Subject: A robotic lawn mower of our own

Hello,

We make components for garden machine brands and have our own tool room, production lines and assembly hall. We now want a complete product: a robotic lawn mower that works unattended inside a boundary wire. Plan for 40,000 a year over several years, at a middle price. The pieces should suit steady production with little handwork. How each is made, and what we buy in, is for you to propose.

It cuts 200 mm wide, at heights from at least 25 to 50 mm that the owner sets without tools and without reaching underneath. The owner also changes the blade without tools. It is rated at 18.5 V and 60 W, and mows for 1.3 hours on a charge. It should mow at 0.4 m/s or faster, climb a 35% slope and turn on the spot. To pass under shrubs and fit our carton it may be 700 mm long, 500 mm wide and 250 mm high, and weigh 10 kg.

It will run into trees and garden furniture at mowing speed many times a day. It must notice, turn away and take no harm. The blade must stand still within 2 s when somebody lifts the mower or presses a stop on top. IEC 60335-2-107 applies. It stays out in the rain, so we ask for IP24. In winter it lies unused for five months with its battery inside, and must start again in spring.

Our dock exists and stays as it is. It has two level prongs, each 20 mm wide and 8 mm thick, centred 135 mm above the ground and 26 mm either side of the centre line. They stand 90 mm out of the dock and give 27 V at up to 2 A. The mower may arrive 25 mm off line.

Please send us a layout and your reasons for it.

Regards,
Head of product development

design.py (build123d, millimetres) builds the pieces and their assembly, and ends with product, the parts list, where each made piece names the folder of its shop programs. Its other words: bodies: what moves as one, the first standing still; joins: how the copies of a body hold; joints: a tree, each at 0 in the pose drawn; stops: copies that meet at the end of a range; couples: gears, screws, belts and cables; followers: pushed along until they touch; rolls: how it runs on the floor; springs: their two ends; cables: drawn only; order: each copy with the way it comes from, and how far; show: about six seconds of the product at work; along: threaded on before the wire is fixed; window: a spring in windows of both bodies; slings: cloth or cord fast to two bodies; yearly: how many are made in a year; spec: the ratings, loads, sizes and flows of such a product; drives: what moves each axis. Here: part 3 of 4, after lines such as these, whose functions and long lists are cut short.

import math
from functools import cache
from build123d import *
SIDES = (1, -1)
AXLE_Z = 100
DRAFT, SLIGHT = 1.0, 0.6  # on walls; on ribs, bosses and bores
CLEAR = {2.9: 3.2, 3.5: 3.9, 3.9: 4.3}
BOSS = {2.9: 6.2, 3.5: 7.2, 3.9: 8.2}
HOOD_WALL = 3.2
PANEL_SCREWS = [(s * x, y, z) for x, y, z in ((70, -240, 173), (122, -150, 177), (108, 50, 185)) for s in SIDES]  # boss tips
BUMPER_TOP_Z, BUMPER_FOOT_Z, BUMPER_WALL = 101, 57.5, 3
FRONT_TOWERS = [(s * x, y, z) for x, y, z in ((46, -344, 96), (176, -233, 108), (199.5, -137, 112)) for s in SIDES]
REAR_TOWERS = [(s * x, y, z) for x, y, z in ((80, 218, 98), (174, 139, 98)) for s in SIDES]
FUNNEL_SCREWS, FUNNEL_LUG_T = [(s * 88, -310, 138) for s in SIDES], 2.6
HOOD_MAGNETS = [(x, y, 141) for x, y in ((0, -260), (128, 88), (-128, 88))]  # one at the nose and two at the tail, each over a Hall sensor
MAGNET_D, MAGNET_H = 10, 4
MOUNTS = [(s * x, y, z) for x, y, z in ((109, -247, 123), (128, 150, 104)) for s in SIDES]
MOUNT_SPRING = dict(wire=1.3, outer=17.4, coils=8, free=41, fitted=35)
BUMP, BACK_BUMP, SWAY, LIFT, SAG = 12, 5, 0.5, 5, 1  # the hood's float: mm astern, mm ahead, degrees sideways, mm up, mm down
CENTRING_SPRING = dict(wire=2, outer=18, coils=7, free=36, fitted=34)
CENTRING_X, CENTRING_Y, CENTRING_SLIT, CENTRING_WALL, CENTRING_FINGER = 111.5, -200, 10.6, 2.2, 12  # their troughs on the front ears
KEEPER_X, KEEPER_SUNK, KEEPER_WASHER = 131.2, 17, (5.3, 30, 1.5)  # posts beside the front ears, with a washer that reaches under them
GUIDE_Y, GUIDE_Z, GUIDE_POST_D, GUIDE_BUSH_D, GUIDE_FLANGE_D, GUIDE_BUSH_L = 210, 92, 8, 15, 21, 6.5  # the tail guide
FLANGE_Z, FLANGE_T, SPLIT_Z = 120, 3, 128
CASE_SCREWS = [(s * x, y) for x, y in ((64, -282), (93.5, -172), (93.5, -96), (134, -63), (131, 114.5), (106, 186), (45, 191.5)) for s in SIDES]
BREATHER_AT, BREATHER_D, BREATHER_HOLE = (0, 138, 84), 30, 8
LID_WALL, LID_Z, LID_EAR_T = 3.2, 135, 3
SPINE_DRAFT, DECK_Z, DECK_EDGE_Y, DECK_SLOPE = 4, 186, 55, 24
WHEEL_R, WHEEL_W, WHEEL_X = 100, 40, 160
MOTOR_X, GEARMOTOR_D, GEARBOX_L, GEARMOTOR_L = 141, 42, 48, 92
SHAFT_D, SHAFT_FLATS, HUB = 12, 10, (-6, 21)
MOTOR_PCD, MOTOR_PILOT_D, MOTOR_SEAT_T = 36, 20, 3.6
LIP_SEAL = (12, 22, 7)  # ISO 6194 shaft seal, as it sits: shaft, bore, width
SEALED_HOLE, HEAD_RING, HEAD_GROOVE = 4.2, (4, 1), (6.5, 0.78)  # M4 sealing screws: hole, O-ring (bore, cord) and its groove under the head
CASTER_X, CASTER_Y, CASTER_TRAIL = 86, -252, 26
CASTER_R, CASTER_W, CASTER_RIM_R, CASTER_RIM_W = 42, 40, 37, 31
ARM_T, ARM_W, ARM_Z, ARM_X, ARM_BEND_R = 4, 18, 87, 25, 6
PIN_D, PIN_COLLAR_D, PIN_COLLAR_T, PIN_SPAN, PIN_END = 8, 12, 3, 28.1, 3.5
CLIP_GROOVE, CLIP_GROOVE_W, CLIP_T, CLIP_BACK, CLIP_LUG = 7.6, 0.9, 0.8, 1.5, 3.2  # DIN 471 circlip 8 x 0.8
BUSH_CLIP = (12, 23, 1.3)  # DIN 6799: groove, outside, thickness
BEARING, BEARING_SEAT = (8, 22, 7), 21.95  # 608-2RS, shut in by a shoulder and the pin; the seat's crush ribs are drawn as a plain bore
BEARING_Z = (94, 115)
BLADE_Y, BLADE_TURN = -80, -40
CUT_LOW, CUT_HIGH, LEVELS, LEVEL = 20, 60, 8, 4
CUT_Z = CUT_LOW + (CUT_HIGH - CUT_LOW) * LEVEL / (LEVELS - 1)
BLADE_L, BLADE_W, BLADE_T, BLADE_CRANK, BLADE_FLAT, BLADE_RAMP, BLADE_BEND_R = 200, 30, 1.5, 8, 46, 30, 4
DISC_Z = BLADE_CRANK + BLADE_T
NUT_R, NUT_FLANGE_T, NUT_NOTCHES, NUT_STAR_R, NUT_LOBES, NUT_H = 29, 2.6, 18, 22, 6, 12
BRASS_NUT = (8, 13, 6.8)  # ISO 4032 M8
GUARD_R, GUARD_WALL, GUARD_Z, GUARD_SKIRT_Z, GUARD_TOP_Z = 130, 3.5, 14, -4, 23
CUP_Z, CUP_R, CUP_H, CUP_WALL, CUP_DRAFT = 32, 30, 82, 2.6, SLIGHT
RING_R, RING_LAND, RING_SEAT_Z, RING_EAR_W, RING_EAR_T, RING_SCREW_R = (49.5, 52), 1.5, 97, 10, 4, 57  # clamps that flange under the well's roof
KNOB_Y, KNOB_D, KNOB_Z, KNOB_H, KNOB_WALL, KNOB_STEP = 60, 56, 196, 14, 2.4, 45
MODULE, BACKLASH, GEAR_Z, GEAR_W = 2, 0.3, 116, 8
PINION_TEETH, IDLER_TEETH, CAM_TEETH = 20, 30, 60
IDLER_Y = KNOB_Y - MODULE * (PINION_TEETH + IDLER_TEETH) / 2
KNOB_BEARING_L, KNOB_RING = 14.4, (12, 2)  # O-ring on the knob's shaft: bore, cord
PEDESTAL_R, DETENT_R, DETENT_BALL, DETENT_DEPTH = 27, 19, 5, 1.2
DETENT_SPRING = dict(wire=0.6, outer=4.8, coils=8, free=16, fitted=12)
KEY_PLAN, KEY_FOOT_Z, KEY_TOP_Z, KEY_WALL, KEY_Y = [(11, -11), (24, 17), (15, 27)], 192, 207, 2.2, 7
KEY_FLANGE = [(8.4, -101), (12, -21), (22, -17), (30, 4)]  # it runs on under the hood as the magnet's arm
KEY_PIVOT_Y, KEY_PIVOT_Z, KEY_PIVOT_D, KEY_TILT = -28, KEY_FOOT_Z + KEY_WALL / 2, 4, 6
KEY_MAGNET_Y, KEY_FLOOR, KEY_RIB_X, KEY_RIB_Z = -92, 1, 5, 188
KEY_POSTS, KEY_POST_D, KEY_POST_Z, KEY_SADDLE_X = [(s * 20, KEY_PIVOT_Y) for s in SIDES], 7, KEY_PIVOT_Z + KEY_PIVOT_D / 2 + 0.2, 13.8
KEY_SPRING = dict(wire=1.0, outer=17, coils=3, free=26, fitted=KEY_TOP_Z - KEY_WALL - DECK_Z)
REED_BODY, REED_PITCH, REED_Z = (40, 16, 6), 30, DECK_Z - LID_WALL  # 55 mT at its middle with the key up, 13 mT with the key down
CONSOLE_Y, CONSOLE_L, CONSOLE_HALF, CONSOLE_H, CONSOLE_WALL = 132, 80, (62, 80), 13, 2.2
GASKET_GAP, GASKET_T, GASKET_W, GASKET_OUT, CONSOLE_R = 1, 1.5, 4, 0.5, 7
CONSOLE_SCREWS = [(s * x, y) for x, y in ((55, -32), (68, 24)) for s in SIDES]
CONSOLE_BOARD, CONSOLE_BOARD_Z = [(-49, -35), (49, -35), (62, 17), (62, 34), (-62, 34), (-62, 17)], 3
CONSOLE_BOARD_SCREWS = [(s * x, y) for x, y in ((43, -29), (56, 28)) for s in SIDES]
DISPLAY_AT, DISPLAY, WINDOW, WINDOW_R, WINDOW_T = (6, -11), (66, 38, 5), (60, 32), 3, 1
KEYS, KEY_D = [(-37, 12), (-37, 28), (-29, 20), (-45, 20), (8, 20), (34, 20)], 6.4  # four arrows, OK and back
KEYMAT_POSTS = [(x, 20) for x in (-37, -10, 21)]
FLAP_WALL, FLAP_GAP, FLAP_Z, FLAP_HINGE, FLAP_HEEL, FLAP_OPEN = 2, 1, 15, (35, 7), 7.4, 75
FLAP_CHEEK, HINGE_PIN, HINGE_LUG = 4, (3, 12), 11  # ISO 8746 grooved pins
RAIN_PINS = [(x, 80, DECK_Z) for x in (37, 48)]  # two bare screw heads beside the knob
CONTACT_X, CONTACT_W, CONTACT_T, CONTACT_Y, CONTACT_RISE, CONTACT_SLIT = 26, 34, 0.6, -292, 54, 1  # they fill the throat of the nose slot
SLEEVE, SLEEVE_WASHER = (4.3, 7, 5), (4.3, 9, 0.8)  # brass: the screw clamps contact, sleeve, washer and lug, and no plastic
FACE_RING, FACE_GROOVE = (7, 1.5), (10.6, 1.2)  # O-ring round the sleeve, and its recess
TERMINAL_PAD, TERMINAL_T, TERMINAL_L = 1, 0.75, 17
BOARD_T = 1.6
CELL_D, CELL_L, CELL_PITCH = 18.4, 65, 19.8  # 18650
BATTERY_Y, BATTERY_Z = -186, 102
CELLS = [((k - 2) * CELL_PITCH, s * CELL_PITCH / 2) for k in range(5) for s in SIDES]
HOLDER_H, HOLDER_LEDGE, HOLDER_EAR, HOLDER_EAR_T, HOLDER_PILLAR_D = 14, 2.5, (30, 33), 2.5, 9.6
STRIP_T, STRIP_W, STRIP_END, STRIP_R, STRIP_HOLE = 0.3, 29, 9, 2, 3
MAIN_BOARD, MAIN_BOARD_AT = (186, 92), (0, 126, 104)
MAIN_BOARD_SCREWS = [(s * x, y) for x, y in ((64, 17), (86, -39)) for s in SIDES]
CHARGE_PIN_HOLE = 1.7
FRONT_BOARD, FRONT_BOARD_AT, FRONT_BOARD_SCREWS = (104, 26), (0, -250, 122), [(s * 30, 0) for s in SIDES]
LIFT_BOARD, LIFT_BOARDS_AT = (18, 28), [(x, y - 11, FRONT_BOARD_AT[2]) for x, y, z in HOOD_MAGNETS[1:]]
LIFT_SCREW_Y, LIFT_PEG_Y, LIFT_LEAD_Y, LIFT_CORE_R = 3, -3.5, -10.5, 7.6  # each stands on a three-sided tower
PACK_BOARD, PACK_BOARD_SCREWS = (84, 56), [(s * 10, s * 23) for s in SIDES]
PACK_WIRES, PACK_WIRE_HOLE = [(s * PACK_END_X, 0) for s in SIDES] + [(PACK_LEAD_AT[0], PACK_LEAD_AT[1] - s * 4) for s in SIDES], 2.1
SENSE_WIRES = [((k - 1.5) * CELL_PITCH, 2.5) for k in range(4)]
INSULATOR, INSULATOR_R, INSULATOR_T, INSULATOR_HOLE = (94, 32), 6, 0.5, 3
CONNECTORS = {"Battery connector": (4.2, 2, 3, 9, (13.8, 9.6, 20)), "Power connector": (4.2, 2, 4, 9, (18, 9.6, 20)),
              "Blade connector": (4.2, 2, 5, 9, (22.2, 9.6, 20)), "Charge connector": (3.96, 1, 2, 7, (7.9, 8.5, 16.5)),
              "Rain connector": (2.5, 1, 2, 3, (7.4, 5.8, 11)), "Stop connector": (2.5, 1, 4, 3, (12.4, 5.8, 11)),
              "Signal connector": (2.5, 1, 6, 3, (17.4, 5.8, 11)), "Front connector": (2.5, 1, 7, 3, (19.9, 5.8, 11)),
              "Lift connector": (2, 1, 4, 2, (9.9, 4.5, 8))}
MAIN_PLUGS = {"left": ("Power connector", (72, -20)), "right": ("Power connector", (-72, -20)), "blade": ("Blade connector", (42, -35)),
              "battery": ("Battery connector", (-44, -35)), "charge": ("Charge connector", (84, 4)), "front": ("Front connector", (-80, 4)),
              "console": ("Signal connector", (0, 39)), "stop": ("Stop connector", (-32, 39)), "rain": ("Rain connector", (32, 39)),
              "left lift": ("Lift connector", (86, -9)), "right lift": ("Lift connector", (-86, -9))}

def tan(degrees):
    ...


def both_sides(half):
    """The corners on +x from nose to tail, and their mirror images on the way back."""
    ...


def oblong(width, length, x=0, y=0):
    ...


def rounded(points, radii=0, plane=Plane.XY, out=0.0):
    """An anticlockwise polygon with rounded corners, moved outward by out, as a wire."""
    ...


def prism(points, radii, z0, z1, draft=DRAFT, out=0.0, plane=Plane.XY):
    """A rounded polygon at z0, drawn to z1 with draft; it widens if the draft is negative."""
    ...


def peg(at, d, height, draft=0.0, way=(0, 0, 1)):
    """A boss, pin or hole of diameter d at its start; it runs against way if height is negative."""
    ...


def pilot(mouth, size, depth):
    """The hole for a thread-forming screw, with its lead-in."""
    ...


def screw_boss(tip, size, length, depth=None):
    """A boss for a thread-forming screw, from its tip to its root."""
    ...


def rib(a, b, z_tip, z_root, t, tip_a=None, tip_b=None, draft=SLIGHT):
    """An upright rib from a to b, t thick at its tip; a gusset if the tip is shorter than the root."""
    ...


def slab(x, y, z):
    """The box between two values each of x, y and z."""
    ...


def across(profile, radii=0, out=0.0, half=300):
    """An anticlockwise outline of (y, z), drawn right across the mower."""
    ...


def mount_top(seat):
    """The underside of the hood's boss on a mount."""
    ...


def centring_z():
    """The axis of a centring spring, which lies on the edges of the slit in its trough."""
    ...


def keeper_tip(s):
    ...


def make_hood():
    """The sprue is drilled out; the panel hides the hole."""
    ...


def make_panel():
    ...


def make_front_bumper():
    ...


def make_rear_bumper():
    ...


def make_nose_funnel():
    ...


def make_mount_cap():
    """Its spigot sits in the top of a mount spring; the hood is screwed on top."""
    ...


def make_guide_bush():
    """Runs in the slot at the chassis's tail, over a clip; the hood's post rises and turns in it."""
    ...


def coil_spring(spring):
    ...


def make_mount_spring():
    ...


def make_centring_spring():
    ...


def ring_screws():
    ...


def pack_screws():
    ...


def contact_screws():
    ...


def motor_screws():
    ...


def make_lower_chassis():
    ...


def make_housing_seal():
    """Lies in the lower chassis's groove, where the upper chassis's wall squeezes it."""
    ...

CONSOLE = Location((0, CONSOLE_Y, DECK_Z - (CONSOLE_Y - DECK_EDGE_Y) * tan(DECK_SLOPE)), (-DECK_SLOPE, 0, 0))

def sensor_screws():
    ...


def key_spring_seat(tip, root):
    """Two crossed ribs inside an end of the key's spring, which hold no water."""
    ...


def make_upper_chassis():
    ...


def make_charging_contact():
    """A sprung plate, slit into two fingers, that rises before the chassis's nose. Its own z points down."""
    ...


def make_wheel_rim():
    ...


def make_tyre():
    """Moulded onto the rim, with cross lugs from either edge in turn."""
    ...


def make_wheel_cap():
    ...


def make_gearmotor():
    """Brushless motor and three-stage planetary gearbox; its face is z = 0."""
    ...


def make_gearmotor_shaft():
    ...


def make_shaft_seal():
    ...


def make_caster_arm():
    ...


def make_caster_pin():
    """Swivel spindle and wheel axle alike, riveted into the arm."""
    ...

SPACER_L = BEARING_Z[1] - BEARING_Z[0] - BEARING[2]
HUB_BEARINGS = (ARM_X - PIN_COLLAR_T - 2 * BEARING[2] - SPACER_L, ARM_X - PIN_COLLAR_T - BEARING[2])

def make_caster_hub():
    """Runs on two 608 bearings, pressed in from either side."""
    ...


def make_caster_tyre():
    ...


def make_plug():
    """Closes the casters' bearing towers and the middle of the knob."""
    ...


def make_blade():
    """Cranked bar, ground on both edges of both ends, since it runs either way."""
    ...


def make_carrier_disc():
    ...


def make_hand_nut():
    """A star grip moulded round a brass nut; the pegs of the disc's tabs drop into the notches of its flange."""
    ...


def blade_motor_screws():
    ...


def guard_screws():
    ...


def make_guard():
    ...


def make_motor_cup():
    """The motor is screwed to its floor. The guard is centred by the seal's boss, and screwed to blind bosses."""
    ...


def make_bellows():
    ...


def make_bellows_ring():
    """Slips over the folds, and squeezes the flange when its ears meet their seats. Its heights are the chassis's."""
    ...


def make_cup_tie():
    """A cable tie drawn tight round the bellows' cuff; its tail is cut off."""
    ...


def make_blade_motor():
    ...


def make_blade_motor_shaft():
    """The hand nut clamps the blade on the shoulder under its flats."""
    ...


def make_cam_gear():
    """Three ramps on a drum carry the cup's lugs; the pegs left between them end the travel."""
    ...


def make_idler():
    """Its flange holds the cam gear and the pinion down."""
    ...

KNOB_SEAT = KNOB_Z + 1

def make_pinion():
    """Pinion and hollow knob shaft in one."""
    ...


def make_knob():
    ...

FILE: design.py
def make_detent_spring():
    return coil_spring(DETENT_SPRING)


# Stop key and console

def key_body(out, foot):
    return prism(both_sides(KEY_PLAN), 6, foot, KEY_TOP_Z + out, 6, out + 1.5 + (KEY_FOOT_Z - foot) * tan(6))


def make_stop_key():
    """A rocker. Its spring holds the magnet down on the deck, over the sensor; pressing the key lifts the magnet away."""
    foot, under, half = KEY_FOOT_Z, KEY_TOP_Z - KEY_WALL, KEY_POSTS[0][0] - KEY_POST_D / 2 - 0.25
    radii = (6, 0, 4, 7)
    with BuildPart() as key:
        add(key_body(0, foot))
        fillet(key.edges().group_by(Axis.Z)[-1], 2.5)
        add(prism(both_sides(KEY_FLANGE), radii + radii[::-1], foot, foot + KEY_WALL))
        add(key_body(-KEY_WALL, foot - 1), mode=Mode.SUBTRACT)
        add(key_spring_seat(under - 3, under + 1))
        add(peg((-half, KEY_PIVOT_Y, KEY_PIVOT_Z), KEY_PIVOT_D, 2 * half, 0, (1, 0, 0)))
        add([rib((s * KEY_RIB_X, KEY_MAGNET_Y), (s * KEY_RIB_X, KEY_PLAN[0][1]), KEY_RIB_Z, foot + 0.5, 1.6) for s in SIDES])
        add(peg((0, KEY_MAGNET_Y, DECK_Z), MAGNET_D + 4, foot + 0.5 - DECK_Z, -DRAFT))
        add(peg((0, KEY_MAGNET_Y, DECK_Z + KEY_FLOOR), MAGNET_D + 0.1, 10, -SLIGHT), mode=Mode.SUBTRACT)  # the magnet is potted in from above
    return key.part


def make_key_spring():
    return coil_spring(KEY_SPRING)


def make_reed_sensor():
    with BuildPart() as sensor:
        Box(*REED_BODY, align=(Align.CENTER, Align.CENTER, Align.MAX))
        fillet(sensor.edges().filter_by(Axis.Z), 3)
        with GridLocations(REED_PITCH, 0, 2, 1):
            Hole(CLEAR[2.9] / 2)
    return sensor.part


def console_plan():
    return both_sides([(CONSOLE_HALF[0], -CONSOLE_L / 2), (CONSOLE_HALF[1], CONSOLE_L / 2)])


def hinge_x():
    """The outer faces of the console's hinge lugs."""
    return CONSOLE_HALF[1] - 0.5


def cheek_x():
    """The outer faces of the flap's hinge cheeks."""
    return hinge_x() + FLAP_GAP - 0.2 + FLAP_CHEEK


def make_console():
    t, under, (hinge_y, hinge_z) = CONSOLE_WALL, CONSOLE_H - CONSOLE_WALL, FLAP_HINGE
    with BuildPart() as console:
        add(prism(console_plan(), CONSOLE_R, GASKET_GAP, CONSOLE_H, 2))
        fillet(console.edges().group_by(Axis.Z)[-1], 1.5)
        add([prism(oblong(9, 8, s * (hinge_x() - 4.5), hinge_y - 2), 1, GASKET_GAP, hinge_z + 4.5, SLIGHT) for s in SIDES])
        lugs = [prism(oblong(HINGE_LUG + 1, 8, s * (hinge_x() - HINGE_LUG / 2 + 0.5), hinge_y), 1, -1, CONSOLE_H, -SLIGHT) for s in SIDES]
        add(prism(console_plan(), CONSOLE_R, GASKET_GAP, under, 2, -t).cut(*lugs), mode=Mode.SUBTRACT)
        add([peg((s * hinge_x(), hinge_y, hinge_z), HINGE_PIN[0], 2.5 - HINGE_LUG, 0, (s, 0, 0)) for s in SIDES], mode=Mode.SUBTRACT)
        add([screw_boss((x, y, 0), 3.5, under + 0.5, under) for x, y in CONSOLE_SCREWS])
        board_top = CONSOLE_BOARD_Z + BOARD_T
        add([screw_boss((x, y, board_top), 2.9, under + 0.5 - board_top) for x, y in CONSOLE_BOARD_SCREWS])
        add([pilot((x, y, board_top), 2.9, 7) for x, y in CONSOLE_BOARD_SCREWS], mode=Mode.SUBTRACT)
        with BuildSketch(Plane.XY.offset(under)):
            with Locations(DISPLAY_AT):
                RectangleRounded(WINDOW[0] - 5, WINDOW[1] - 5, 1.5)
            with Locations(*KEYS):
                Circle(KEY_D / 2 + 0.25)
        extrude(amount=t, mode=Mode.SUBTRACT)
        with BuildSketch(Plane.XY.offset(CONSOLE_H)):
            with Locations(DISPLAY_AT):
                RectangleRounded(WINDOW[0] + 0.3, WINDOW[1] + 0.3, WINDOW_R)
        extrude(amount=-WINDOW_T, mode=Mode.SUBTRACT)
    return console.part


def make_console_gasket():
    """Squeezed under the console's rim until the screw bosses stand on the deck."""
    with BuildPart() as gasket:
        with BuildSketch():
            add(Face(rounded(console_plan(), CONSOLE_R, out=GASKET_OUT)))
            add(Face(rounded(console_plan(), CONSOLE_R, out=GASKET_OUT - GASKET_W)), mode=Mode.SUBTRACT)
        extrude(amount=GASKET_T, dir=(0, 0, 1))
    return gasket.part


def make_window():
    with BuildPart() as window:
        with BuildSketch():
            RectangleRounded(*WINDOW, WINDOW_R)
        extrude(amount=WINDOW_T)
    return window.part


def make_keymat():
    """Soft keys, 60 Shore A, on one sheet, whose rim is bonded under the console; its posts stand on the board between the switches."""
    under, board_top = CONSOLE_H - CONSOLE_WALL, CONSOLE_BOARD_Z + BOARD_T
    sheet = [(42, 12), (42, 27), (-22, 27), (-29, 33.5), (-44, 33.5), (-51, 27), (-51, 13), (-43, 6.5), (-29, 6.5), (-25, 12)]
    with BuildPart() as mat:
        with BuildSketch(Plane.XY.offset(under)):
            add(Face(rounded(sheet, 2)))
        extrude(amount=-1, dir=(0, 0, 1))
        add([peg((x, y, under), KEY_D, CONSOLE_WALL + 1.2, 2) for x, y in KEYS])
        add([peg((x, y, under), 4, board_top - under - 0.1, 2) for x, y in KEYMAT_POSTS])
    return mat.part


def flap_body(out, foot):
    half = [(CONSOLE_HALF[0] + 1.5, -CONSOLE_L / 2 - 1.2), (hinge_x() + 1, FLAP_HINGE[0] - 9), (hinge_x() + 1, CONSOLE_L / 2 + 12)]
    return prism(both_sides(half), (8, 20, 0, 0, 20, 8), foot, FLAP_Z + FLAP_WALL + out, DRAFT, FLAP_GAP + FLAP_WALL + out - 1.2)


def make_flap():
    hinge_y, hinge_z = FLAP_HINGE
    with BuildPart() as flap:
        add(flap_body(0, hinge_z - 4))
        fillet(flap.edges().group_by(Axis.Z)[-1], 1.8)
        add([prism(oblong(3, 12, s * (cheek_x() - 1.5), hinge_y - 1), 0.8, hinge_z - 4, hinge_z + 5, SLIGHT) for s in SIDES])
        add(flap_body(-FLAP_WALL, hinge_z - 5), mode=Mode.SUBTRACT)
        # Open behind, so that it swings over the console's back
        add(across([(hinge_y + 2.5, 0), (70, 0), (70, 30), (hinge_y + FLAP_HEEL, 30), (hinge_y + FLAP_HEEL, FLAP_Z - 2), (hinge_y + 4, hinge_z - 2)]),
            mode=Mode.SUBTRACT)
        add(peg((-100, hinge_y, hinge_z), HINGE_PIN[0] + 0.3, 200, 0, (1, 0, 0)), mode=Mode.SUBTRACT)
        add([peg((s * (CONSOLE_HALF[0] - 10), 6 - CONSOLE_L / 2, CONSOLE_H), 3, FLAP_Z + 0.5 - CONSOLE_H, -DRAFT) for s in SIDES])
        add(prism(oblong(16, 22, -CONSOLE_HALF[0] - 4, 16 - CONSOLE_L / 2), 3, hinge_z - 4, hinge_z - 2).cut(flap_body(-1, 0)))  # finger tab
    return flap.part


def make_display():
    with BuildPart() as display:
        Box(*DISPLAY, align=(Align.CENTER, Align.CENTER, Align.MIN))
    return display.part


# Battery: ten cells stand between two like holders

def make_cell_holder():
    """Sleeves on two ledges; its own z = 0 is the cells' end. Its hollow pillars are screwed to the posts of the other holder."""
    length, width, top, middle = 5 * CELL_PITCH + 4, 2 * CELL_PITCH + 4, HOLDER_H - HOLDER_LEDGE, CELL_L / 2
    posts, pillars = [(x, -y) for x, y in PACK_BOARD_SCREWS], PACK_BOARD_SCREWS
    with BuildPart() as holder:
        with BuildSketch():
            RectangleRounded(length, width, CELL_PITCH / 2 + 2)
            with Locations(*[(x, y - math.copysign(5, y)) for x, y in pack_screws()]):
                SlotCenterToCenter(10, 16, rotation=90)
            with Locations(*posts, *pillars):
                Circle(HOLDER_PILLAR_D / 2 + 0.5)
            RectangleRounded(length - 6, width - 10, 7, mode=Mode.SUBTRACT)
            Rectangle(length, 6, mode=Mode.SUBTRACT)  # way out for the end leads
        extrude(amount=-HOLDER_LEDGE)
        add([peg((x, y, 0), CELL_D + 3.4, top, DRAFT) for x, y in CELLS])
        add([peg((x, y, 0), CELL_D + 0.2, top, -SLIGHT) for x, y in CELLS], mode=Mode.SUBTRACT)
        # Sockets over the chassis's bosses
        add([peg((x, y, 0), BOSS[3.5] + 4.6, top, DRAFT) for x, y in pack_screws()])
        add([peg((x, y, top - HOLDER_EAR_T), BOSS[3.5] + 0.4, -HOLDER_H, -DRAFT).fuse(peg((x, y, 0), CLEAR[3.5], top)) for x, y in pack_screws()],
            mode=Mode.SUBTRACT)
        # The posts take a tie screw at their tip, and a screw of the protection board at their foot
        add([peg((x, y, middle), BOSS[2.9], -middle, -SLIGHT) for x, y in posts] + [peg((x, y, 0), HOLDER_PILLAR_D, middle, SLIGHT) for x, y in pillars])
        add([pilot((x, y, z), 2.9, depth) for x, y in posts for z, depth in ((-HOLDER_LEDGE, 10), (middle, -12))], mode=Mode.SUBTRACT)
        add([peg((x, y, middle - HOLDER_EAR_T), BOSS[2.9] - 0.2, -CELL_L, -SLIGHT).fuse(peg((x, y, 0), CLEAR[2.9], middle)) for x, y in pillars],
            mode=Mode.SUBTRACT)
    return holder.part


def strip(cells):
    """A nickel-plated link, welded on the ends of one pair of cells or two."""
    with BuildPart() as link:
        with BuildSketch():
            RectangleRounded((cells - 1) * CELL_PITCH + STRIP_END, STRIP_W, STRIP_R)
            Circle(STRIP_HOLE / 2, mode=Mode.SUBTRACT)
        extrude(amount=STRIP_T)
    return link.part


def make_cell_link():
    return strip(2)


def make_end_link():
    return strip(1)


def board(outline_points, holes):
    with BuildPart() as bare:
        with BuildSketch():
            Polygon(*outline_points, align=None)
            with Locations(*holes):
                Circle(CLEAR[2.9] / 2, mode=Mode.SUBTRACT)
        extrude(amount=BOARD_T, dir=(0, 0, 1))
    return bare.part

def make_main_board():
    kind, at = MAIN_PLUGS["charge"]
    pitch, rows, ways = CONNECTORS[kind][:3]
    with BuildPart() as bare:
        add(board(oblong(*MAIN_BOARD), MAIN_BOARD_SCREWS))
        with Locations(at), GridLocations(pitch, pitch, ways, rows):
            Hole(CHARGE_PIN_HOLE / 2)
    return bare.part


def make_front_board():
    return board(oblong(*FRONT_BOARD), FRONT_BOARD_SCREWS)


def make_lift_board():
    return board(oblong(*LIFT_BOARD), [(0, LIFT_SCREW_Y), (0, LIFT_PEG_Y)])


def make_console_board():
    return board(CONSOLE_BOARD, CONSOLE_BOARD_SCREWS)


def make_pack_board():
    with BuildPart() as bare:
        add(board(oblong(*PACK_BOARD), PACK_BOARD_SCREWS))
        with Locations(PACK_WIRES[0]):
            Hole(PACK_WIRE_HOLE / 2)
    return bare.part


def make_pack_insulator():
    """A self-adhesive film between the top links and the pack board."""
    with BuildPart() as film:
        with BuildSketch():
            RectangleRounded(*INSULATOR, INSULATOR_R)
            with Locations(PACK_WIRES[0], *SENSE_WIRES):
                Circle(INSULATOR_HOLE / 2, mode=Mode.SUBTRACT)
        extrude(amount=INSULATOR_T)
    return film.part


@cache
def connector(kind):
    """A shrouded header with its keyed plug latched in."""
    length, width, height = CONNECTORS[kind][-1]
    with BuildPart() as pair:
        Box(length, width, height * 0.6, align=(Align.CENTER, Align.CENTER, Align.MIN))
        Box(length - 1, width - 1, height, align=(Align.CENTER, Align.CENTER, Align.MIN))
        with Locations((0, width / 2, height * 0.65)):
            Box(4, 2.4, height * 0.5)
    return pair.part


def plugs(kind):
    return [at for piece, at in MAIN_PLUGS.values() if piece == kind]


def make_breather():
    """A membrane on a ring, heat welded over a hole in the floor."""
    with BuildPart() as vent:
        add(peg((0, 0, 0), BREATHER_D, -0.6))
        add(peg((0, 0, 0), BREATHER_D - 10, -0.3), mode=Mode.SUBTRACT)
    return vent.part


# Standard parts

def screw(d, length, head_d, head_h):
    with BuildPart() as part:
        add([peg((0, 0, 0), d, -length), peg((0, 0, 0), head_d, head_h)])
        fillet(part.edges().sort_by(Axis.Z)[-1], head_h * 0.4)
    return part.part


def sealing_screw(length):
    """M4, with a groove for an O-ring under its pan head."""
    with BuildPart() as part:
        add(screw(4, length, 8, 3.1))
        add(ring(4, *HEAD_GROOVE), mode=Mode.SUBTRACT)
    return part.part


def o_ring(bore, cord):
    return Solid.make_torus((bore + cord) / 2, cord / 2)


def tapping_screw(d, length):
    with BuildPart() as part:
        with BuildSketch(Plane.XZ):
            Polygon((0, -length), (0.1 * d, -length), (d / 2, 0.8 * d - length), (d / 2, 0), (0.95 * d, 0), (0.95 * d, 0.48 * d), (0.63 * d, 0.83 * d),
                    (0, 0.83 * d), align=None)
        revolve(axis=Axis.Z)
    return part.part


def ring(bore, outside, thickness):
    with BuildPart() as part:
        with BuildSketch():
            Circle(outside / 2)
            Circle(bore / 2, mode=Mode.SUBTRACT)
        extrude(amount=thickness)
    return part.part


def hex_nut(d, flats, height):
    with BuildPart() as part:
        with BuildSketch():
            RegularPolygon(flats / 2, 6, major_radius=False)
            Circle(d / 2, mode=Mode.SUBTRACT)
        extrude(amount=height)
    return part.part


def make_circlip():
    """It thins towards two lugs, by which pliers spread it over the pin's end."""
    r = CLIP_GROOVE / 2
    with BuildPart() as clip:
        with BuildSketch():
            with Locations((0, 0.2 * CLIP_BACK)):
                Circle(r + 0.8 * CLIP_BACK)
            Rectangle(6.6, r + CLIP_LUG, align=(Align.CENTER, Align.MAX))
            Circle(r + CLIP_LUG, mode=Mode.INTERSECT)
            Circle(r, mode=Mode.SUBTRACT)
            Rectangle(1.8, r + CLIP_LUG, align=(Align.CENTER, Align.MAX), mode=Mode.SUBTRACT)
            with Locations(*[(s * 2.1, -5.4) for s in SIDES]):
                Circle(0.6, mode=Mode.SUBTRACT)
        extrude(amount=CLIP_T)
    return clip.part


def e_clip(size):
    groove, outside, thickness = size
    with BuildPart() as clip:
        add(ring(groove, outside, thickness))
        add(slab((0, outside), (-0.42 * groove, 0.42 * groove), (0, thickness)), mode=Mode.SUBTRACT)
    return clip.part


def make_ring_terminal():
    with BuildPart() as terminal:
        add([ring(4.3, 8, TERMINAL_T), slab((3, 8), (-1.4, 1.4), (0, TERMINAL_T)), peg((7, 0, 1.65), 4.3, TERMINAL_L - 7, 0, (1, 0, 0))])
    return terminal.part


# Where things stand

DOWN = Rot(180, 0, 0)
DRIVES = [Location((s * MOTOR_X, 0, AXLE_Z), (0, s * 90, 0)) for s in SIDES]
WHEELS = [drive * Pos(0, 0, WHEEL_X - MOTOR_X) for drive in DRIVES]
CASTERS = [Pos(s * CASTER_X, CASTER_Y) for s in SIDES]
CASTER_AXLES = [caster * Location((0, CASTER_TRAIL, CASTER_R), (0, 90, 0)) for caster in CASTERS]
BEARINGS = [caster * Pos(0, 0, z) for z in BEARING_Z for caster in CASTERS] + [axle * Pos(0, 0, z) for z in HUB_BEARINGS for axle in CASTER_AXLES]
DECK = Pos(0, BLADE_Y, CUT_Z)
SPINDLE = DECK * Rot(0, 0, BLADE_TURN)
KNOB_TURN = 270 - KNOB_STEP * LEVEL
KNOB = Location((0, KNOB_Y, KNOB_Z), (0, 0, KNOB_TURN))
BALL_Z = KNOB_Z + DETENT_DEPTH - DETENT_BALL / 2
PACK = Pos(0, BATTERY_Y, BATTERY_Z)
PACK_TOP = PACK * Pos(0, 0, CELL_L)
MAIN = Pos(*MAIN_BOARD_AT)
FRONT = Pos(*FRONT_BOARD_AT)
GUIDE_TIP_Z = GUIDE_Z - GUIDE_BUSH_L - LIFT
CONTACTS = [Location(at, (0, 180, 0)) for at in contact_screws()]
TERMINALS = [Pos(x, y, z + SLEEVE[2] + SLEEVE_WASHER[2]) for x, y, z in contact_screws()]
TERMINALS += [Location((x, y, z - LID_WALL - TERMINAL_PAD), (180, 0, 90)) for x, y, z in RAIN_PINS]
MOTOR_HEADS = [drive * Pos(x, y, MOTOR_SEAT_T) for drive in DRIVES for x, y in motor_screws()] + [DECK * Pos(x, y, CUP_Z) * DOWN for x, y in blade_motor_screws()]
CONTACT_HEADS, RAIN_HEADS = [place * Pos(0, 0, CONTACT_T) for place in CONTACTS], [Pos(*at) for at in RAIN_PINS]
CENTRING_ENDS = [[[s * CENTRING_X, CENTRING_Y + k * CENTRING_SPRING["fitted"] / 2, centring_z()] for k in SIDES] for s in SIDES]  # rear, front
KEEPERS = [Pos(*keeper_tip(s)) * DOWN for s in SIDES]

if __name__ == "__main__":
    keeper_screw, case_screw, cover_screw, short_screw = tapping_screw(3.9, 32), tapping_screw(3.9, 16), tapping_screw(3.5, 13), tapping_screw(3.5, 9.5)
    board_screw, console_screw, sensor_screw = tapping_screw(2.9, 9.5), tapping_screw(2.9, 8), tapping_screw(2.9, 13)
    motor_screw, rain_screw, contact_screw, wheel_screw = sealing_screw(10), sealing_screw(12), sealing_screw(16), screw(5, 12, 8.5, 5)
    head_ring, face_ring, sleeve, sleeve_washer = o_ring(*HEAD_RING), o_ring(*FACE_RING), ring(*SLEEVE), ring(*SLEEVE_WASHER)
    wide_washer, washer, spacer, terminal_nut = ring(5.3, 15, 1), ring(4.3, 12, 1), ring(8.2, 11, SPACER_L), hex_nut(4, 7, 5)
    inner_ring, outer_ring = ring(BEARING[0], 12.5, BEARING[2]), ring(13, BEARING[1], BEARING[2])
    magnet, hinge_pin, keeper_washer = peg((0, 0, 0), MAGNET_D, MAGNET_H), screw(*HINGE_PIN, 5.2, 1.8), ring(*KEEPER_WASHER)
    cell = peg((0, 0, 0), CELL_D, CELL_L - 1.2).fuse(peg((0, 0, 0), 6.6, CELL_L))
    gearmotor, gearmotor_shaft, shaft_seal = make_gearmotor(), make_gearmotor_shaft(), make_shaft_seal()
    rim, tyre, cap = make_wheel_rim(), make_tyre(), make_wheel_cap()
    arm, pin, hub, caster_tyre, clip, plug = make_caster_arm(), make_caster_pin(), make_caster_hub(), make_caster_tyre(), make_circlip(), make_plug()
    mount_spring, mount_cap, contact, terminal = make_mount_spring(), make_mount_cap(), make_charging_contact(), make_ring_terminal()
    holder, cell_link, end_link = make_cell_holder(), make_cell_link(), make_end_link()
    centring_spring, lift_board = make_centring_spring(), make_lift_board()
    assembly = Compound(children=[
        Location() * make_lower_chassis(),  # Lower chassis-1
        Pos(0, 0, FLANGE_Z + FLANGE_T) * make_housing_seal(),  # Housing seal-1
        Location() * make_upper_chassis(),  # Upper chassis-1
        Pos(*BREATHER_AT) * make_breather(),  # Breather-1
        *[Pos(x, y, SPLIT_Z + LID_EAR_T) * case_screw for x, y in CASE_SCREWS],  # Case screw

        *[drive * gearmotor for drive in DRIVES],  # Gearmotor
        *[drive * gearmotor_shaft for drive in DRIVES],  # Gearmotor shaft
        *[place * motor_screw for place in MOTOR_HEADS],  # Motor screw
        *[place * Pos(0, 0, HEAD_GROOVE[1] / 2) * head_ring for place in MOTOR_HEADS + CONTACT_HEADS + RAIN_HEADS],  # Head seal
        *[drive * Pos(0, 0, MOTOR_SEAT_T + LIP_SEAL[2]) * DOWN * shaft_seal for drive in DRIVES],  # Shaft seal
        *[wheel * rim for wheel in WHEELS],  # Wheel rim
        *[wheel * tyre for wheel in WHEELS],  # Tyre
        *[wheel * cap for wheel in WHEELS],  # Wheel cap
        *[wheel * Pos(0, 0, HUB[1]) * wide_washer for wheel in WHEELS],  # Wide washer
        *[wheel * Pos(0, 0, HUB[1] + 1) * wheel_screw for wheel in WHEELS],  # Wheel screw

        *[caster * arm for caster in CASTERS],  # Caster arm
        *[caster * Pos(0, 0, ARM_Z + ARM_T) * pin for caster in CASTERS],  # Caster pin
        *[axle * Pos(0, 0, ARM_X) * DOWN * pin for axle in CASTER_AXLES],  # Caster pin
        *[place * inner_ring for place in BEARINGS],  # Bearing inner ring
        *[place * outer_ring for place in BEARINGS],  # Bearing outer ring
        *[place * Pos(0, 0, BEARING[2]) * spacer for place in BEARINGS[:2] + BEARINGS[4:6]],  # Bearing spacer
        *[caster * Pos(0, 0, BEARING_Z[0] + PIN_SPAN) * clip for caster in CASTERS],  # Clip
        *[axle * Pos(0, 0, ARM_X - PIN_COLLAR_T - PIN_SPAN - CLIP_T) * clip for axle in CASTER_AXLES],  # Clip
        *[axle * hub for axle in CASTER_AXLES],  # Caster hub
        *[axle * caster_tyre for axle in CASTER_AXLES],  # Caster tyre
        *[caster * Pos(0, 0, SPLIT_Z + 1) * plug for caster in CASTERS],  # Plug

        DECK * make_motor_cup(),  # Motor cup-1
        DECK * make_blade_motor(),  # Blade motor-1
        DECK * Pos(0, 0, CUP_Z - LIP_SEAL[2]) * shaft_seal,  # Shaft seal-3
        DECK * make_bellows(),  # Bellows-1
        DECK * make_cup_tie(),  # Cup tie-1
        Pos(0, BLADE_Y) * make_bellows_ring(),  # Bellows ring-1
        *[Pos(x, BLADE_Y + y, RING_SEAT_Z - RING_EAR_T) * DOWN * cover_screw for x, y in ring_screws()],  # Ring screw
        DECK * make_guard(),  # Guard-1
        *[DECK * Pos(x, y, GUARD_TOP_Z - GUARD_WALL) * DOWN * cover_screw for x, y in guard_screws()],  # Guard screw
        SPINDLE * make_blade_motor_shaft(),  # Blade motor shaft-1
        SPINDLE * make_carrier_disc(),  # Carrier disc-1
        SPINDLE * make_blade(),  # Blade-1
        SPINDLE * make_hand_nut(),  # Hand nut-1
        SPINDLE * Pos(0, 0, BLADE_CRANK - NUT_FLANGE_T - BRASS_NUT[2]) * hex_nut(*BRASS_NUT),  # Blade nut-1

        Location((0, BLADE_Y, GEAR_Z), (0, 0, 90 - KNOB_STEP * LEVEL * PINION_TEETH / CAM_TEETH)) * make_cam_gear(),  # Cam gear-1
        Location((0, IDLER_Y, GEAR_Z), (0, 0, 270 + (180 + KNOB_STEP * LEVEL * PINION_TEETH) / IDLER_TEETH)) * make_idler(),  # Idler-1
        Pos(0, IDLER_Y, GEAR_Z + GEAR_W + 2.6) * washer,  # Washer-1
        Pos(0, IDLER_Y, GEAR_Z + GEAR_W + 3.6) * tapping_screw(3.9, 9.5),  # Idler screw-1
        Location((0, KNOB_Y, GEAR_Z), (0, 0, KNOB_TURN)) * make_pinion(),  # Pinion-1
        KNOB * Pos(0, 0, -2) * o_ring(KNOB_RING[0] + 0.3, KNOB_RING[1]),  # Knob seal-1
        KNOB * make_knob(),  # Knob-1
        KNOB * Pos(0, 0, KNOB_SEAT - KNOB_Z + 8) * cover_screw,  # Knob screw-1
        KNOB * Pos(0, 0, KNOB_H) * plug,  # Plug-3
        Pos(0, KNOB_Y - DETENT_R, BALL_Z) * Solid.make_sphere(DETENT_BALL / 2),  # Detent ball-1
        Pos(0, KNOB_Y - DETENT_R, BALL_Z - DETENT_BALL / 2 - DETENT_SPRING["fitted"]) * make_detent_spring(),  # Detent spring-1

        Location() * make_stop_key(),  # Stop key-1
        Pos(0, KEY_MAGNET_Y, DECK_Z + KEY_FLOOR) * magnet,  # Magnet-1
        Pos(0, KEY_Y, DECK_Z) * make_key_spring(),  # Key spring-1
        *[Pos(x, y, KEY_POST_Z) * washer for x, y in KEY_POSTS],  # Washer
        *[Pos(x, y, KEY_POST_Z + 1) * cover_screw for x, y in KEY_POSTS],  # Key screw
        Pos(0, KEY_MAGNET_Y, REED_Z) * make_reed_sensor(),  # Stop sensor-1
        *[Pos(x, y, z - REED_BODY[2]) * DOWN * sensor_screw for x, y, z in sensor_screws()],  # Sensor screw

        CONSOLE * make_console_gasket(),  # Console gasket-1
        CONSOLE * make_console(),  # Console-1
        CONSOLE * Pos(*DISPLAY_AT, CONSOLE_H - WINDOW_T) * make_window(),  # Window-1
        CONSOLE * make_keymat(),  # Keymat-1
        CONSOLE * Pos(0, 0, CONSOLE_BOARD_Z) * make_console_board(),  # Console board-1
        CONSOLE * Pos(*DISPLAY_AT, CONSOLE_BOARD_Z + BOARD_T) * make_display(),  # Display-1
        *[CONSOLE * Pos(x, y, CONSOLE_BOARD_Z) * DOWN * console_screw for x, y in CONSOLE_BOARD_SCREWS],  # Console board screw
        *[CONSOLE * Pos(x, y, -LID_WALL) * DOWN * cover_screw for x, y in CONSOLE_SCREWS],  # Console screw
        CONSOLE * make_flap(),  # Flap-1
        *[CONSOLE * Location((s * (cheek_x() + 0.2), *FLAP_HINGE), (0, s * 90, 0)) * hinge_pin for s in SIDES],  # Hinge pin
        *[place * rain_screw for place in RAIN_HEADS],  # Terminal screw
        *[place * contact for place in CONTACTS],  # Charging contact
        *[place * contact_screw for place in CONTACT_HEADS],  # Contact screw
        *[Pos(*at) * sleeve for at in contact_screws()],  # Contact sleeve
        *[Pos(x, y, z + FACE_GROOVE[1] / 2) * face_ring for x, y, z in contact_screws()],  # Face seal
        *[Pos(x, y, z + SLEEVE[2]) * sleeve_washer for x, y, z in contact_screws()],  # Contact washer
        *[place * terminal for place in TERMINALS],  # Ring terminal
        *[place * Pos(0, 0, TERMINAL_T) * terminal_nut for place in TERMINALS],  # Terminal nut

        *[place * holder for place in (PACK, PACK_TOP * DOWN)],  # Cell holder
        *[(PACK_TOP * Pos(x, y) * DOWN if k // 2 % 2 else PACK * Pos(x, y)) * cell for k, (x, y) in enumerate(CELLS)],  # Cell
        *[PACK * Pos(k * CELL_PITCH, 0, -STRIP_T) * cell_link for k in (-0.5, 1.5)],  # Cell link
        *[PACK_TOP * Pos(k * CELL_PITCH) * cell_link for k in (-1.5, 0.5)],  # Cell link
        *[place * end_link for place in (PACK * Pos(-2 * CELL_PITCH, 0, -STRIP_T), PACK_TOP * Pos(2 * CELL_PITCH))],  # End link
        *[PACK * Pos(x, -y, CELL_L / 2 + HOLDER_EAR_T) * sensor_screw for x, y in PACK_BOARD_SCREWS],  # Tie screw
        *[PACK * Pos(x, y, HOLDER_H - HOLDER_LEDGE) * cover_screw for x, y in pack_screws()],  # Pack screw
        PACK_TOP * Pos(0, 0, STRIP_T) * make_pack_insulator(),  # Pack insulator-1
        PACK_TOP * Pos(0, 0, HOLDER_LEDGE) * make_pack_board(),  # Pack board-1
        *[PACK_TOP * Pos(x, y, HOLDER_LEDGE + BOARD_T) * board_screw for x, y in PACK_BOARD_SCREWS],  # Board screw
        FRONT * make_front_board(),  # Front board-1
        *[FRONT * Pos(x, y, BOARD_T) * board_screw for x, y in FRONT_BOARD_SCREWS],  # Board screw
        MAIN * make_main_board(),  # Main board-1
        *[MAIN * Pos(x, y, BOARD_T) * board_screw for x, y in MAIN_BOARD_SCREWS],  # Board screw
        *[MAIN * Pos(x, y, BOARD_T) * connector("Battery connector") for x, y in plugs("Battery connector")],  # Battery connector
        *[MAIN * Pos(x, y, BOARD_T) * connector("Power connector") for x, y in plugs("Power connector")],  # Power connector
        *[MAIN * Pos(x, y, BOARD_T) * connector("Blade connector") for x, y in plugs("Blade connector")],  # Blade connector
        *[MAIN * Pos(x, y, BOARD_T) * connector("Charge connector") for x, y in plugs("Charge connector")],  # Charge connector
        *[MAIN * Pos(x, y, BOARD_T) * connector("Rain connector") for x, y in plugs("Rain connector")],  # Rain connector
        *[MAIN * Pos(x, y, BOARD_T) * connector("Stop connector") for x, y in plugs("Stop connector")],  # Stop connector
        *[MAIN * Pos(x, y, BOARD_T) * connector("Signal connector") for x, y in plugs("Signal connector")],  # Signal connector
        *[MAIN * Pos(x, y, BOARD_T) * connector("Front connector") for x, y in plugs("Front connector")],  # Front connector
        *[MAIN * Pos(x, y, BOARD_T) * connector("Lift connector") for x, y in plugs("Lift connector")],  # Lift connector
        *[Pos(*at) * lift_board for at in LIFT_BOARDS_AT],  # Lift board
        *[Pos(x, y + LIFT_SCREW_Y, z + BOARD_T) * board_screw for x, y, z in LIFT_BOARDS_AT],  # Board screw

        *[Pos(*at) * mount_spring for at in MOUNTS],  # Mount spring
        *[Pos(x, y, z + MOUNT_SPRING["fitted"]) * mount_cap for x, y, z in MOUNTS],  # Mount cap
        *[Location(rear, (90, 0, 0)) * centring_spring for rear, front in CENTRING_ENDS],  # Centring spring
        Pos(0, GUIDE_Y, GUIDE_Z) * make_guide_bush(),  # Guide bush-1
        Location((0, GUIDE_Y, GUIDE_Z - FLANGE_T - 0.25 - BUSH_CLIP[2]), (0, 0, -90)) * e_clip(BUSH_CLIP),  # Bush clip-1
        Location() * make_hood(),  # Hood-1
        Location() * make_panel(),  # Panel-1
        Location() * make_front_bumper(),  # Front bumper-1
        Location() * make_rear_bumper(),  # Rear bumper-1
        Location() * make_nose_funnel(),  # Nose funnel-1
        *[Pos(*at) * magnet for at in HOOD_MAGNETS],  # Magnet
        *[Pos(x, y, z - HOOD_WALL) * DOWN * cover_screw for x, y, z in PANEL_SCREWS],  # Panel screw
        *[Pos(x, y, z - FUNNEL_LUG_T) * DOWN * short_screw for x, y, z in FUNNEL_SCREWS],  # Funnel screw
        *[Pos(x, y, z - BUMPER_WALL) * DOWN * case_screw for x, y, z in FRONT_TOWERS + REAR_TOWERS],  # Bumper screw
        *[Pos(x, y, mount_top(z) + HOOD_WALL) * case_screw for x, y, z in MOUNTS],  # Hood screw
        Pos(0, GUIDE_Y, GUIDE_TIP_Z - 1) * wide_washer,  # Wide washer-3
        *[place * keeper_washer for place in KEEPERS],  # Keeper washer
        *[place * Pos(0, 0, KEEPER_WASHER[2]) * keeper_screw for place in KEEPERS],  # Keeper screw
        Pos(0, GUIDE_Y, GUIDE_TIP_Z - 1) * DOWN * case_screw,  # Guide screw-1
    ])


def copies(name, *numbers):
    """Copies 1 to n of a piece, or the ones from and to."""
    first, last = (1, *numbers)[-2:]
    return [f"{name}-{k}" for k in range(first, last + 1)]


def made(name, material, finish, **more):
    return {name: {"folder": name.lower().replace(" ", "_"), "material": material, "finish": finish, **more}}


def bought(name, what, finish="steel", **more):
    return {name: {"bought": what, "finish": finish, **more}}


def tapped(d, pitch, start, end, male=False):
    return {"male": male, "d": d, "pitch": pitch, "from": list(start), "to": list(end)}


def point(place, x=0, y=0, z=0):
    return list((place * Pos(x, y, z)).position)


def bearing(k):
    return [f"Bearing outer ring-{k}", f"Bearing inner ring-{k}"]


def sealed(first, last):
    """Sealing screws, each with its O-ring in its groove."""
    return [f"@sealed screw {k}" for k in range(first, last + 1)]


def put(names, way, travel, **more):
    return {"put": [names] if isinstance(names, str) else names, "from": list(way), "travel": travel, **more}


ORANGE, WHITE, PALE, BLACK, CHARCOAL = "#f07818 plastic", "#e9e9e6 plastic", "#d9dbd8 plastic", "#1d1e20 plastic", "#2f302e plastic"
UP, BELOW = (0, 0, 1), (0, 0, -1)
OUT = point(Rot(-DECK_SLOPE, 0, 0), z=1)  # square to the console
IN = [-v for v in OUT]
NAMES = ("left", "right")
# Both motors come with the pilot, hole circle and shaft end drawn here, as their makers supply them in series
WHEEL_MOTOR = "planetary gear motor 42 mm, brushless, 18 V 20 W, 64 rpm, 3 N m, 3 A peak, Hall sensors, two ball bearings"
BLADE_MOTOR = "brushless motor 52 mm, 18 V 60 W, 4450 rpm, 0.13 N m, Hall sensors, two sealed ball bearings"
CASTER_BEARING = "ball bearing 608-2RS, 8 x 22 x 7, sealed"
MOTOR_FACE = CUP_Z + CUP_WALL
SHAFT_END = WHEEL_X - MOTOR_X + HUB[1]
SEALING_SCREWS = copies("Motor screw", 12) + copies("Contact screw", 2) + copies("Terminal screw", 2)
HEADERS = [name for kind in CONNECTORS for name in copies(kind, len(plugs(kind)))]

PIECES = {
    **made("Hood", "ASA", ORANGE), **made("Panel", "ASA", WHITE), **made("Front bumper", "PP", CHARCOAL), **made("Rear bumper", "PP", CHARCOAL),
    **made("Nose funnel", "ASA", BLACK), **made("Mount cap", "PA6", BLACK), **made("Mount spring", "stainless steel 304", "steel"),
    **made("Centring spring", "stainless steel 304", "steel"), **made("Bellows ring", "PP-GF30", BLACK),
    **made("Guide bush", "acetal (POM)", BLACK), **made("Lower chassis", "PP-GF30", "#26282d plastic"), **made("Upper chassis", "PP-GF30", PALE),
    **made("Housing seal", "foam", "#e6e6e0 rubber"), **made("Wheel rim", "PP-GF30", BLACK), **made("Tyre", "TPE", "black rubber"),
    **made("Wheel cap", "ASA", "#d5d5cd plastic"), **made("Caster arm", "steel DC01", "zinc steel"),
    **made("Caster pin", "cold-heading steel C10C", "zinc steel", set=True), **made("Caster hub", "PP-GF30", BLACK),
    **made("Caster tyre", "TPE", "black rubber"),
    **made("Plug", "rubber EPDM", "#2c3340 rubber"), **made("Motor cup", "PA6-GF30", BLACK), **made("Bellows", "rubber EPDM", "black rubber"),
    **made("Guard", "PP-GF30", BLACK), **made("Carrier disc", "PA6-GF30", "#33363c plastic"), **made("Blade", "steel C45", "zinc steel"),
    **made("Hand nut", "PA6-GF30", BLACK), **made("Cam gear", "acetal (POM)", WHITE), **made("Idler", "PA6", CHARCOAL), **made("Pinion", "acetal (POM)", WHITE),
    **made("Knob", "ASA", "#2c3340 plastic"), **made("Detent spring", "stainless steel 304", "steel"), **made("Stop key", "ASA", "#e23a30 plastic"),
    **made("Key spring", "stainless steel 304", "steel"), **made("Console", "ASA", PALE), **made("Window", "PC", "clear"),
    **made("Console gasket", "foam", "black rubber"), **made("Keymat", "TPE", "dark grey rubber"), **made("Flap", "PC", "#4a525c plastic"),
    **made("Charging contact", "phosphor bronze", "nickel"),
    **made("Cell holder", "PC-ABS V0", BLACK), **made("Cell link", "steel DC01", "nickel"), **made("End link", "steel DC01", "nickel"),
    **made("Main board", "FR4", "green"), **made("Front board", "FR4", "green"), **made("Console board", "FR4", "green"), **made("Pack board", "FR4", "green"),
    **made("Lift board", "FR4", "green"), **made("Pack insulator", "PC V0", BLACK),
    **bought("Gearmotor", WHEEL_MOTOR, material="steel", grams=560, threads=[tapped(4, 0.7, (x, y, 0), (x, y, -8)) for x, y in motor_screws()]),
    **bought("Gearmotor shaft", WHEEL_MOTOR, material="steel C45", grams=50, threads=[tapped(5, 0.8, (0, 0, SHAFT_END), (0, 0, SHAFT_END - 14))]),
    **bought("Blade motor", BLADE_MOTOR, material="steel", grams=610,
             threads=[tapped(4, 0.7, (x, y, MOTOR_FACE), (x, y, MOTOR_FACE + 8)) for x, y in blade_motor_screws()]),
    **bought("Blade motor shaft", BLADE_MOTOR, material="steel C45", grams=60, threads=[tapped(8, 1.25, (0, 0, BLADE_CRANK), (0, 0, DISC_Z - 13), True)]),
    **bought("Shaft seal", "rotary shaft seal 12 x 22 x 7, type AS, fkm", "black rubber", material="rubber FKM", grams=5),
    **bought("Bearing inner ring", CASTER_BEARING, material="bearing steel 100Cr6", grams=4),
    **bought("Bearing outer ring", CASTER_BEARING, material="bearing steel 100Cr6", grams=8),
    **bought("Bearing spacer", "round spacer M8 x 14, bore 8.2, outside 11, zinc steel", "zinc steel", material="steel", grams=4.6),
    **bought("Breather", "weldable vent 30 mm with PTFE membrane, IP67", WHITE, material="PP", grams=0.4),
    **bought("Stop sensor", "two-channel magnetic switch, normally open, closes at 35 mT, opens at 25 mT, 30 V 0.5 A", BLACK, material="PA6-GF30", grams=8),
    **bought("Display", "graphic LCD 128 x 64 dots with backlight, 3.3 V 0.2 W, I2C", "#8d9a80 plastic", material="glass", grams=22),
    **{kind: {"bought": f"keyed header and plug, {pitch} mm pitch, {rows} x {ways} ways, {amps} A", "finish": WHITE, "material": "PA6 V0",
              "grams": round(math.prod(size) * 0.0016, 1)} for kind, (pitch, rows, ways, amps, size) in CONNECTORS.items()},
    **bought("Contact sleeve", "round spacer M4 x 5, bore 4.3, outside 7, brass", "brass", material="brass C360", grams=1),
    **bought("Contact washer", "ISO7089 M4", "brass", material="brass C260"),
    **bought("Ring terminal", "insulated ring lug for an M4 stud, 0.5-1.5 mm2", "tin", material="copper", grams=0.64),
    **bought("Cell", "lithium-ion cell 18650, 3.7 V 2.3 Ah, steel can", "#3f7f6a paint", material="steel DC01", grams=46),
    **bought("Magnet", "MAGNET 10x4"), **bought("Detent ball", "BALL 5"),
    **bought("Hinge pin", "grooved pin 3 x 12, round head, stainless, ISO 8746", material="stainless steel 303", grams=0.84),  # ridges to 3.2
    **{name: {"bought": f"ORING {bore}x{cord}", "finish": "black rubber", "material": "rubber NBR"}
       for name, (bore, cord) in {"Knob seal": KNOB_RING, "Head seal": HEAD_RING, "Face seal": FACE_RING}.items()},
    **bought("Cup tie", "cable tie 3.6 x 300, nylon, 180 N, UV-stable", BLACK, material="PA6", grams=1.4, flexible=True),
    **bought("Clip", "shaft circlip DIN 471 8 x 0.8, groove 7.6 x 0.9", "blackened spring steel", material="spring steel", grams=0.24, flexible=True),
    **bought("Bush clip", "DIN6799 12"), **bought("Blade nut", "ISO4032 M8", "brass"), **bought("Terminal nut", "ISO10511 M4"),
    **bought("Wide washer", "large washer ISO7093 M5, 15 x 1, stainless", material="stainless steel 304", grams=1.2),
    **bought("Washer", "large washer ISO7093 M4, 12 x 1, stainless", material="stainless steel 304", grams=0.8),
    **bought("Keeper washer", "penny washer M5, 30 x 1.5, stainless", material="stainless steel 304", grams=8),
    **bought("Wheel screw", "ISO4762 M5x12"),  # with a locking patch
    **{name: {"bought": f"pan head sealing screw M4 x {length}, grooved for an O-ring, with locking patch, stainless", "finish": "steel",
              "material": "stainless steel 304", "grams": 2, "threads": [tapped(4, 0.7, (0, 0, 0), (0, 0, -length), True)]}
       for name, length in {"Motor screw": 10, "Terminal screw": 12, "Contact screw": 16}.items()},
    **{name: {"bought": f"TAPPING {size}"} for size, names in {
        "3.9x16": ("Case screw", "Bumper screw", "Hood screw", "Guide screw"), "3.9x32": ("Keeper screw",), "3.9x9.5": ("Idler screw",),
        "3.5x13": ("Knob screw", "Key screw", "Console screw", "Pack screw", "Panel screw", "Guard screw", "Ring screw"), "3.5x9.5": ("Funnel screw",),
        "2.9x13": ("Sensor screw", "Tie screw"), "2.9x9.5": ("Board screw",), "2.9x8": ("Console board screw",)}.items() for name in names},
}

BODIES = {
    "chassis": ["Lower chassis-1"],
    **{f"{side} wheel": [f"{name}-{k}" for name in ("Gearmotor shaft", "Wheel rim", "Tyre", "Wheel cap", "Wide washer", "Wheel screw")]
       for k, side in enumerate(NAMES, 1)},
    **{f"{side} caster": [f"Caster arm-{k}", *(f"Bearing inner ring-{n}" for n in range(k, 9, 2)),
                          *(f"{name}-{n}" for name in ("Caster pin", "Bearing spacer", "Clip") for n in (k, k + 2))] for k, side in enumerate(NAMES, 1)},
    **{f"{side} caster wheel": [f"Caster hub-{k}", f"Caster tyre-{k}", f"Bearing outer ring-{k + 4}", f"Bearing outer ring-{k + 6}"]
       for k, side in enumerate(NAMES, 1)},
    "mowing unit": ["Motor cup-1", "Blade motor-1", "Shaft seal-3", "Guard-1", "Cup tie-1", *copies("Guard screw", 3), *copies("Head seal", 9, 12),
                    *copies("Motor screw", 9, 12)],
    "blade": ["Blade motor shaft-1", "Carrier disc-1", "Blade-1", "Hand nut-1", "Blade nut-1"],
    "knob": ["Pinion-1", "Knob-1", "Knob screw-1", "Plug-3"], "idler": ["Idler-1"], "cam": ["Cam gear-1"], "detent": ["Detent ball-1"],
    "stop key": ["Stop key-1", "Magnet-1"], "flap": ["Flap-1"], "hood guide": ["Guide bush-1", "Bush clip-1"],
    "hood": ["Hood-1", "Panel-1", "Front bumper-1", "Rear bumper-1", "Nose funnel-1", *copies("Magnet", 2, 4), "Wide washer-3", *copies("Mount cap", 4),
             *copies("Keeper washer", 2), *copies("Keeper screw", 2), "Guide screw-1",
             *copies("Panel screw", 6), *copies("Funnel screw", 2), *copies("Bumper screw", 10), *copies("Hood screw", 4)],
}

# Each link joins the cells of these columns; the first three lie under the pack
LINKS = {"End link-1": (0,), "Cell link-1": (1, 2), "Cell link-2": (3, 4), "Cell link-3": (0, 1), "Cell link-4": (2, 3), "End link-2": (4,)}

JOINS = [
    *[[f"Tyre-{k}", f"Wheel rim-{k}", "overmould"] for k in (1, 2)], *[[f"Wheel cap-{k}", f"Wheel rim-{k}", "snap"] for k in (1, 2)],
    *[[f"Caster tyre-{k}", f"Caster hub-{k}", "overmould"] for k in (1, 2)],
    *[[f"Bearing outer ring-{k + n}", f"Caster hub-{k}", "press"] for k in (1, 2) for n in (4, 6)],
    *[[f"Caster pin-{n}", f"Caster arm-{k}", "stake"] for k in (1, 2) for n in (k, k + 2)],
    *[[name, "Lower chassis-1", "press"] for name in (*copies("Bearing outer ring", 4), *copies("Shaft seal", 2), *copies("Plug", 2))],
    ["Shaft seal-3", "Motor cup-1", "press"], ["Hand nut-1", "Blade nut-1", "overmould"], ["Keymat-1", "Console-1", "glue"],
    ["Bellows-1", "Motor cup-1", "press"], ["Cup tie-1", "Bellows-1", "tie"],
    *[[name, "Hood-1", "glue"] for name in copies("Magnet", 2, 4)], ["Pack insulator-1", "Cell link-4", "glue"],
    ["Plug-3", "Knob-1", "press"], ["Magnet-1", "Stop key-1", "glue"], ["Breather-1", "Lower chassis-1", "weld"],
    ["Window-1", "Console-1", "glue"], ["Display-1", "Console board-1", "solder"], *[[name, "Console-1", "press"] for name in copies("Hinge pin", 2)],
    *[[name, "Main board-1", "solder"] for name in HEADERS],
    *[[link, f"Cell-{2 * column + n}", "weld"] for link, columns in LINKS.items() for column in columns for n in (1, 2)],
]

JOINTS = [
    *[{"name": f"{side} wheel", "type": "hinge", "on": "chassis", "moves": f"{side} wheel", "at": point(drive), "axis": [1, 0, 0]}
      for side, drive in zip(NAMES, DRIVES)],
    *[{"name": f"{side} swivel", "type": "hinge", "on": "chassis", "moves": f"{side} caster", "at": point(caster, z=sum(BEARING_Z) / 2), "axis": UP}
      for side, caster in zip(NAMES, CASTERS)],
    *[{"name": f"{side} caster wheel", "type": "hinge", "on": f"{side} caster", "moves": f"{side} caster wheel", "at": point(axle), "axis": [1, 0, 0]}
      for side, axle in zip(NAMES, CASTER_AXLES)],
    {"name": "cutting height", "type": "slide", "on": "chassis", "moves": "mowing unit", "at": [0, BLADE_Y, GEAR_Z], "axis": UP,
     "range": [CUT_LOW - CUT_Z, CUT_HIGH - CUT_Z]},
    {"name": "blade", "type": "hinge", "on": "mowing unit", "moves": "blade", "at": point(DECK, z=MOTOR_FACE), "axis": UP},
    {"name": "knob", "type": "hinge", "on": "chassis", "moves": "knob", "at": point(KNOB), "axis": BELOW,
     "range": [-KNOB_STEP * LEVEL, KNOB_STEP * (LEVELS - 1 - LEVEL)],
     "holds_by": ["Detent ball-1", "Knob-1"]},
    {"name": "idler", "type": "hinge", "on": "chassis", "moves": "idler", "at": [0, IDLER_Y, GEAR_Z], "axis": BELOW},
    {"name": "cam", "type": "hinge", "on": "chassis", "moves": "cam", "at": [0, BLADE_Y, GEAR_Z], "axis": BELOW},
    {"name": "detent", "type": "slide", "on": "chassis", "moves": "detent", "at": [0, KNOB_Y - DETENT_R, BALL_Z], "axis": UP,
     "range": [-DETENT_DEPTH - 0.1, 0]},
    {"name": "stop key", "type": "hinge", "on": "chassis", "moves": "stop key", "at": [0, KEY_PIVOT_Y, KEY_PIVOT_Z], "axis": [-1, 0, 0], "range": [0, KEY_TILT]},
    {"name": "flap", "type": "hinge", "on": "chassis", "moves": "flap", "at": point(CONSOLE, 0, *FLAP_HINGE), "axis": [-1, 0, 0], "range": [0, FLAP_OPEN],
     "holds_by": "hand"},
    # The keeper posts end the hood's sway on the front ears. On its four springs it also pitches and rolls a little, in the play of the tail bush
    {"name": "hood bump", "type": "turn-slide", "on": "chassis", "moves": "hood guide", "at": [0, GUIDE_Y, GUIDE_Z - 1], "axis": [0, 1, 0], "about": UP,
     "range": {"slide": [-BACK_BUMP, BUMP], "turn": [-SWAY, SWAY]}},
    {"name": "hood lift", "type": "slide", "on": "hood guide", "moves": "hood", "at": [0, GUIDE_Y, GUIDE_Z], "axis": UP, "range": [-SAG, LIFT]},
]

ORDER = [
    *[{"group": f"sealed screw {k}", "steps": [{"put": [name]}, put(f"Head seal-{k}", point(Rot(head.orientation), z=-1), 20)]}
      for k, (name, head) in enumerate(zip(SEALING_SCREWS, MOTOR_HEADS + CONTACT_HEADS + RAIN_HEADS), 1)],
    *[{"group": f"{side} wheel", "steps": [{"put": [f"Wheel rim-{k}"]}, {"put": [f"Tyre-{k}"], "in_place": "poured"}]} for k, side in enumerate(NAMES, 1)],
    *[{"group": f"{side} caster wheel", "steps": [
        {"put": [f"Caster hub-{k}"]}, {"put": [f"Caster tyre-{k}"], "in_place": "poured"}, put(bearing(k + 4), (-1, 0, 0), 30),
        put(f"Bearing spacer-{k + 2}", (1, 0, 0), 30), put(bearing(k + 6), (1, 0, 0), 15)]} for k, side in enumerate(NAMES, 1)],
    *[{"group": f"{side} caster", "steps": [
        {"put": [f"Caster arm-{k}"]}, put(f"Caster pin-{k}", UP, 12), put(f"Caster pin-{k + 2}", (-1, 0, 0), 12), put(f"@{side} caster wheel", (-1, 0, 0), 50),
        put(f"Clip-{k + 2}", (-1, 0, 0), 14)]} for k, side in enumerate(NAMES, 1)],
    {"group": "mowing unit", "steps": [{"put": ["Motor cup-1"]}, put(["Blade motor-1", "Blade motor shaft-1"], UP, 125), put(sealed(9, 12), BELOW, 25),
                                       put("Shaft seal-3", BELOW, 40)]},
    {"group": "hand nut", "steps": [{"put": ["Blade nut-1"]}, put("Hand nut-1", UP, 15)]},  # moulded on
    {"group": "battery", "steps": [
        {"put": ["Cell holder-1"]}, put(copies("Cell", 10), UP, 40), put("Cell holder-2", UP, 40), put(copies("Tie screw", 2), UP, 50),
        put(list(LINKS)[:3], BELOW, 10), put(list(LINKS)[3:], UP, 10), put("Pack insulator-1", UP, 10), put("Pack board-1", UP, 10),
        put(copies("Board screw", 2), UP, 15)]},
    {"group": "main board", "steps": [{"put": ["Main board-1"]}, put(HEADERS, UP, 10)]},
    {"group": "console board", "steps": [{"put": ["Console board-1"]}, put("Display-1", OUT, 10)]},
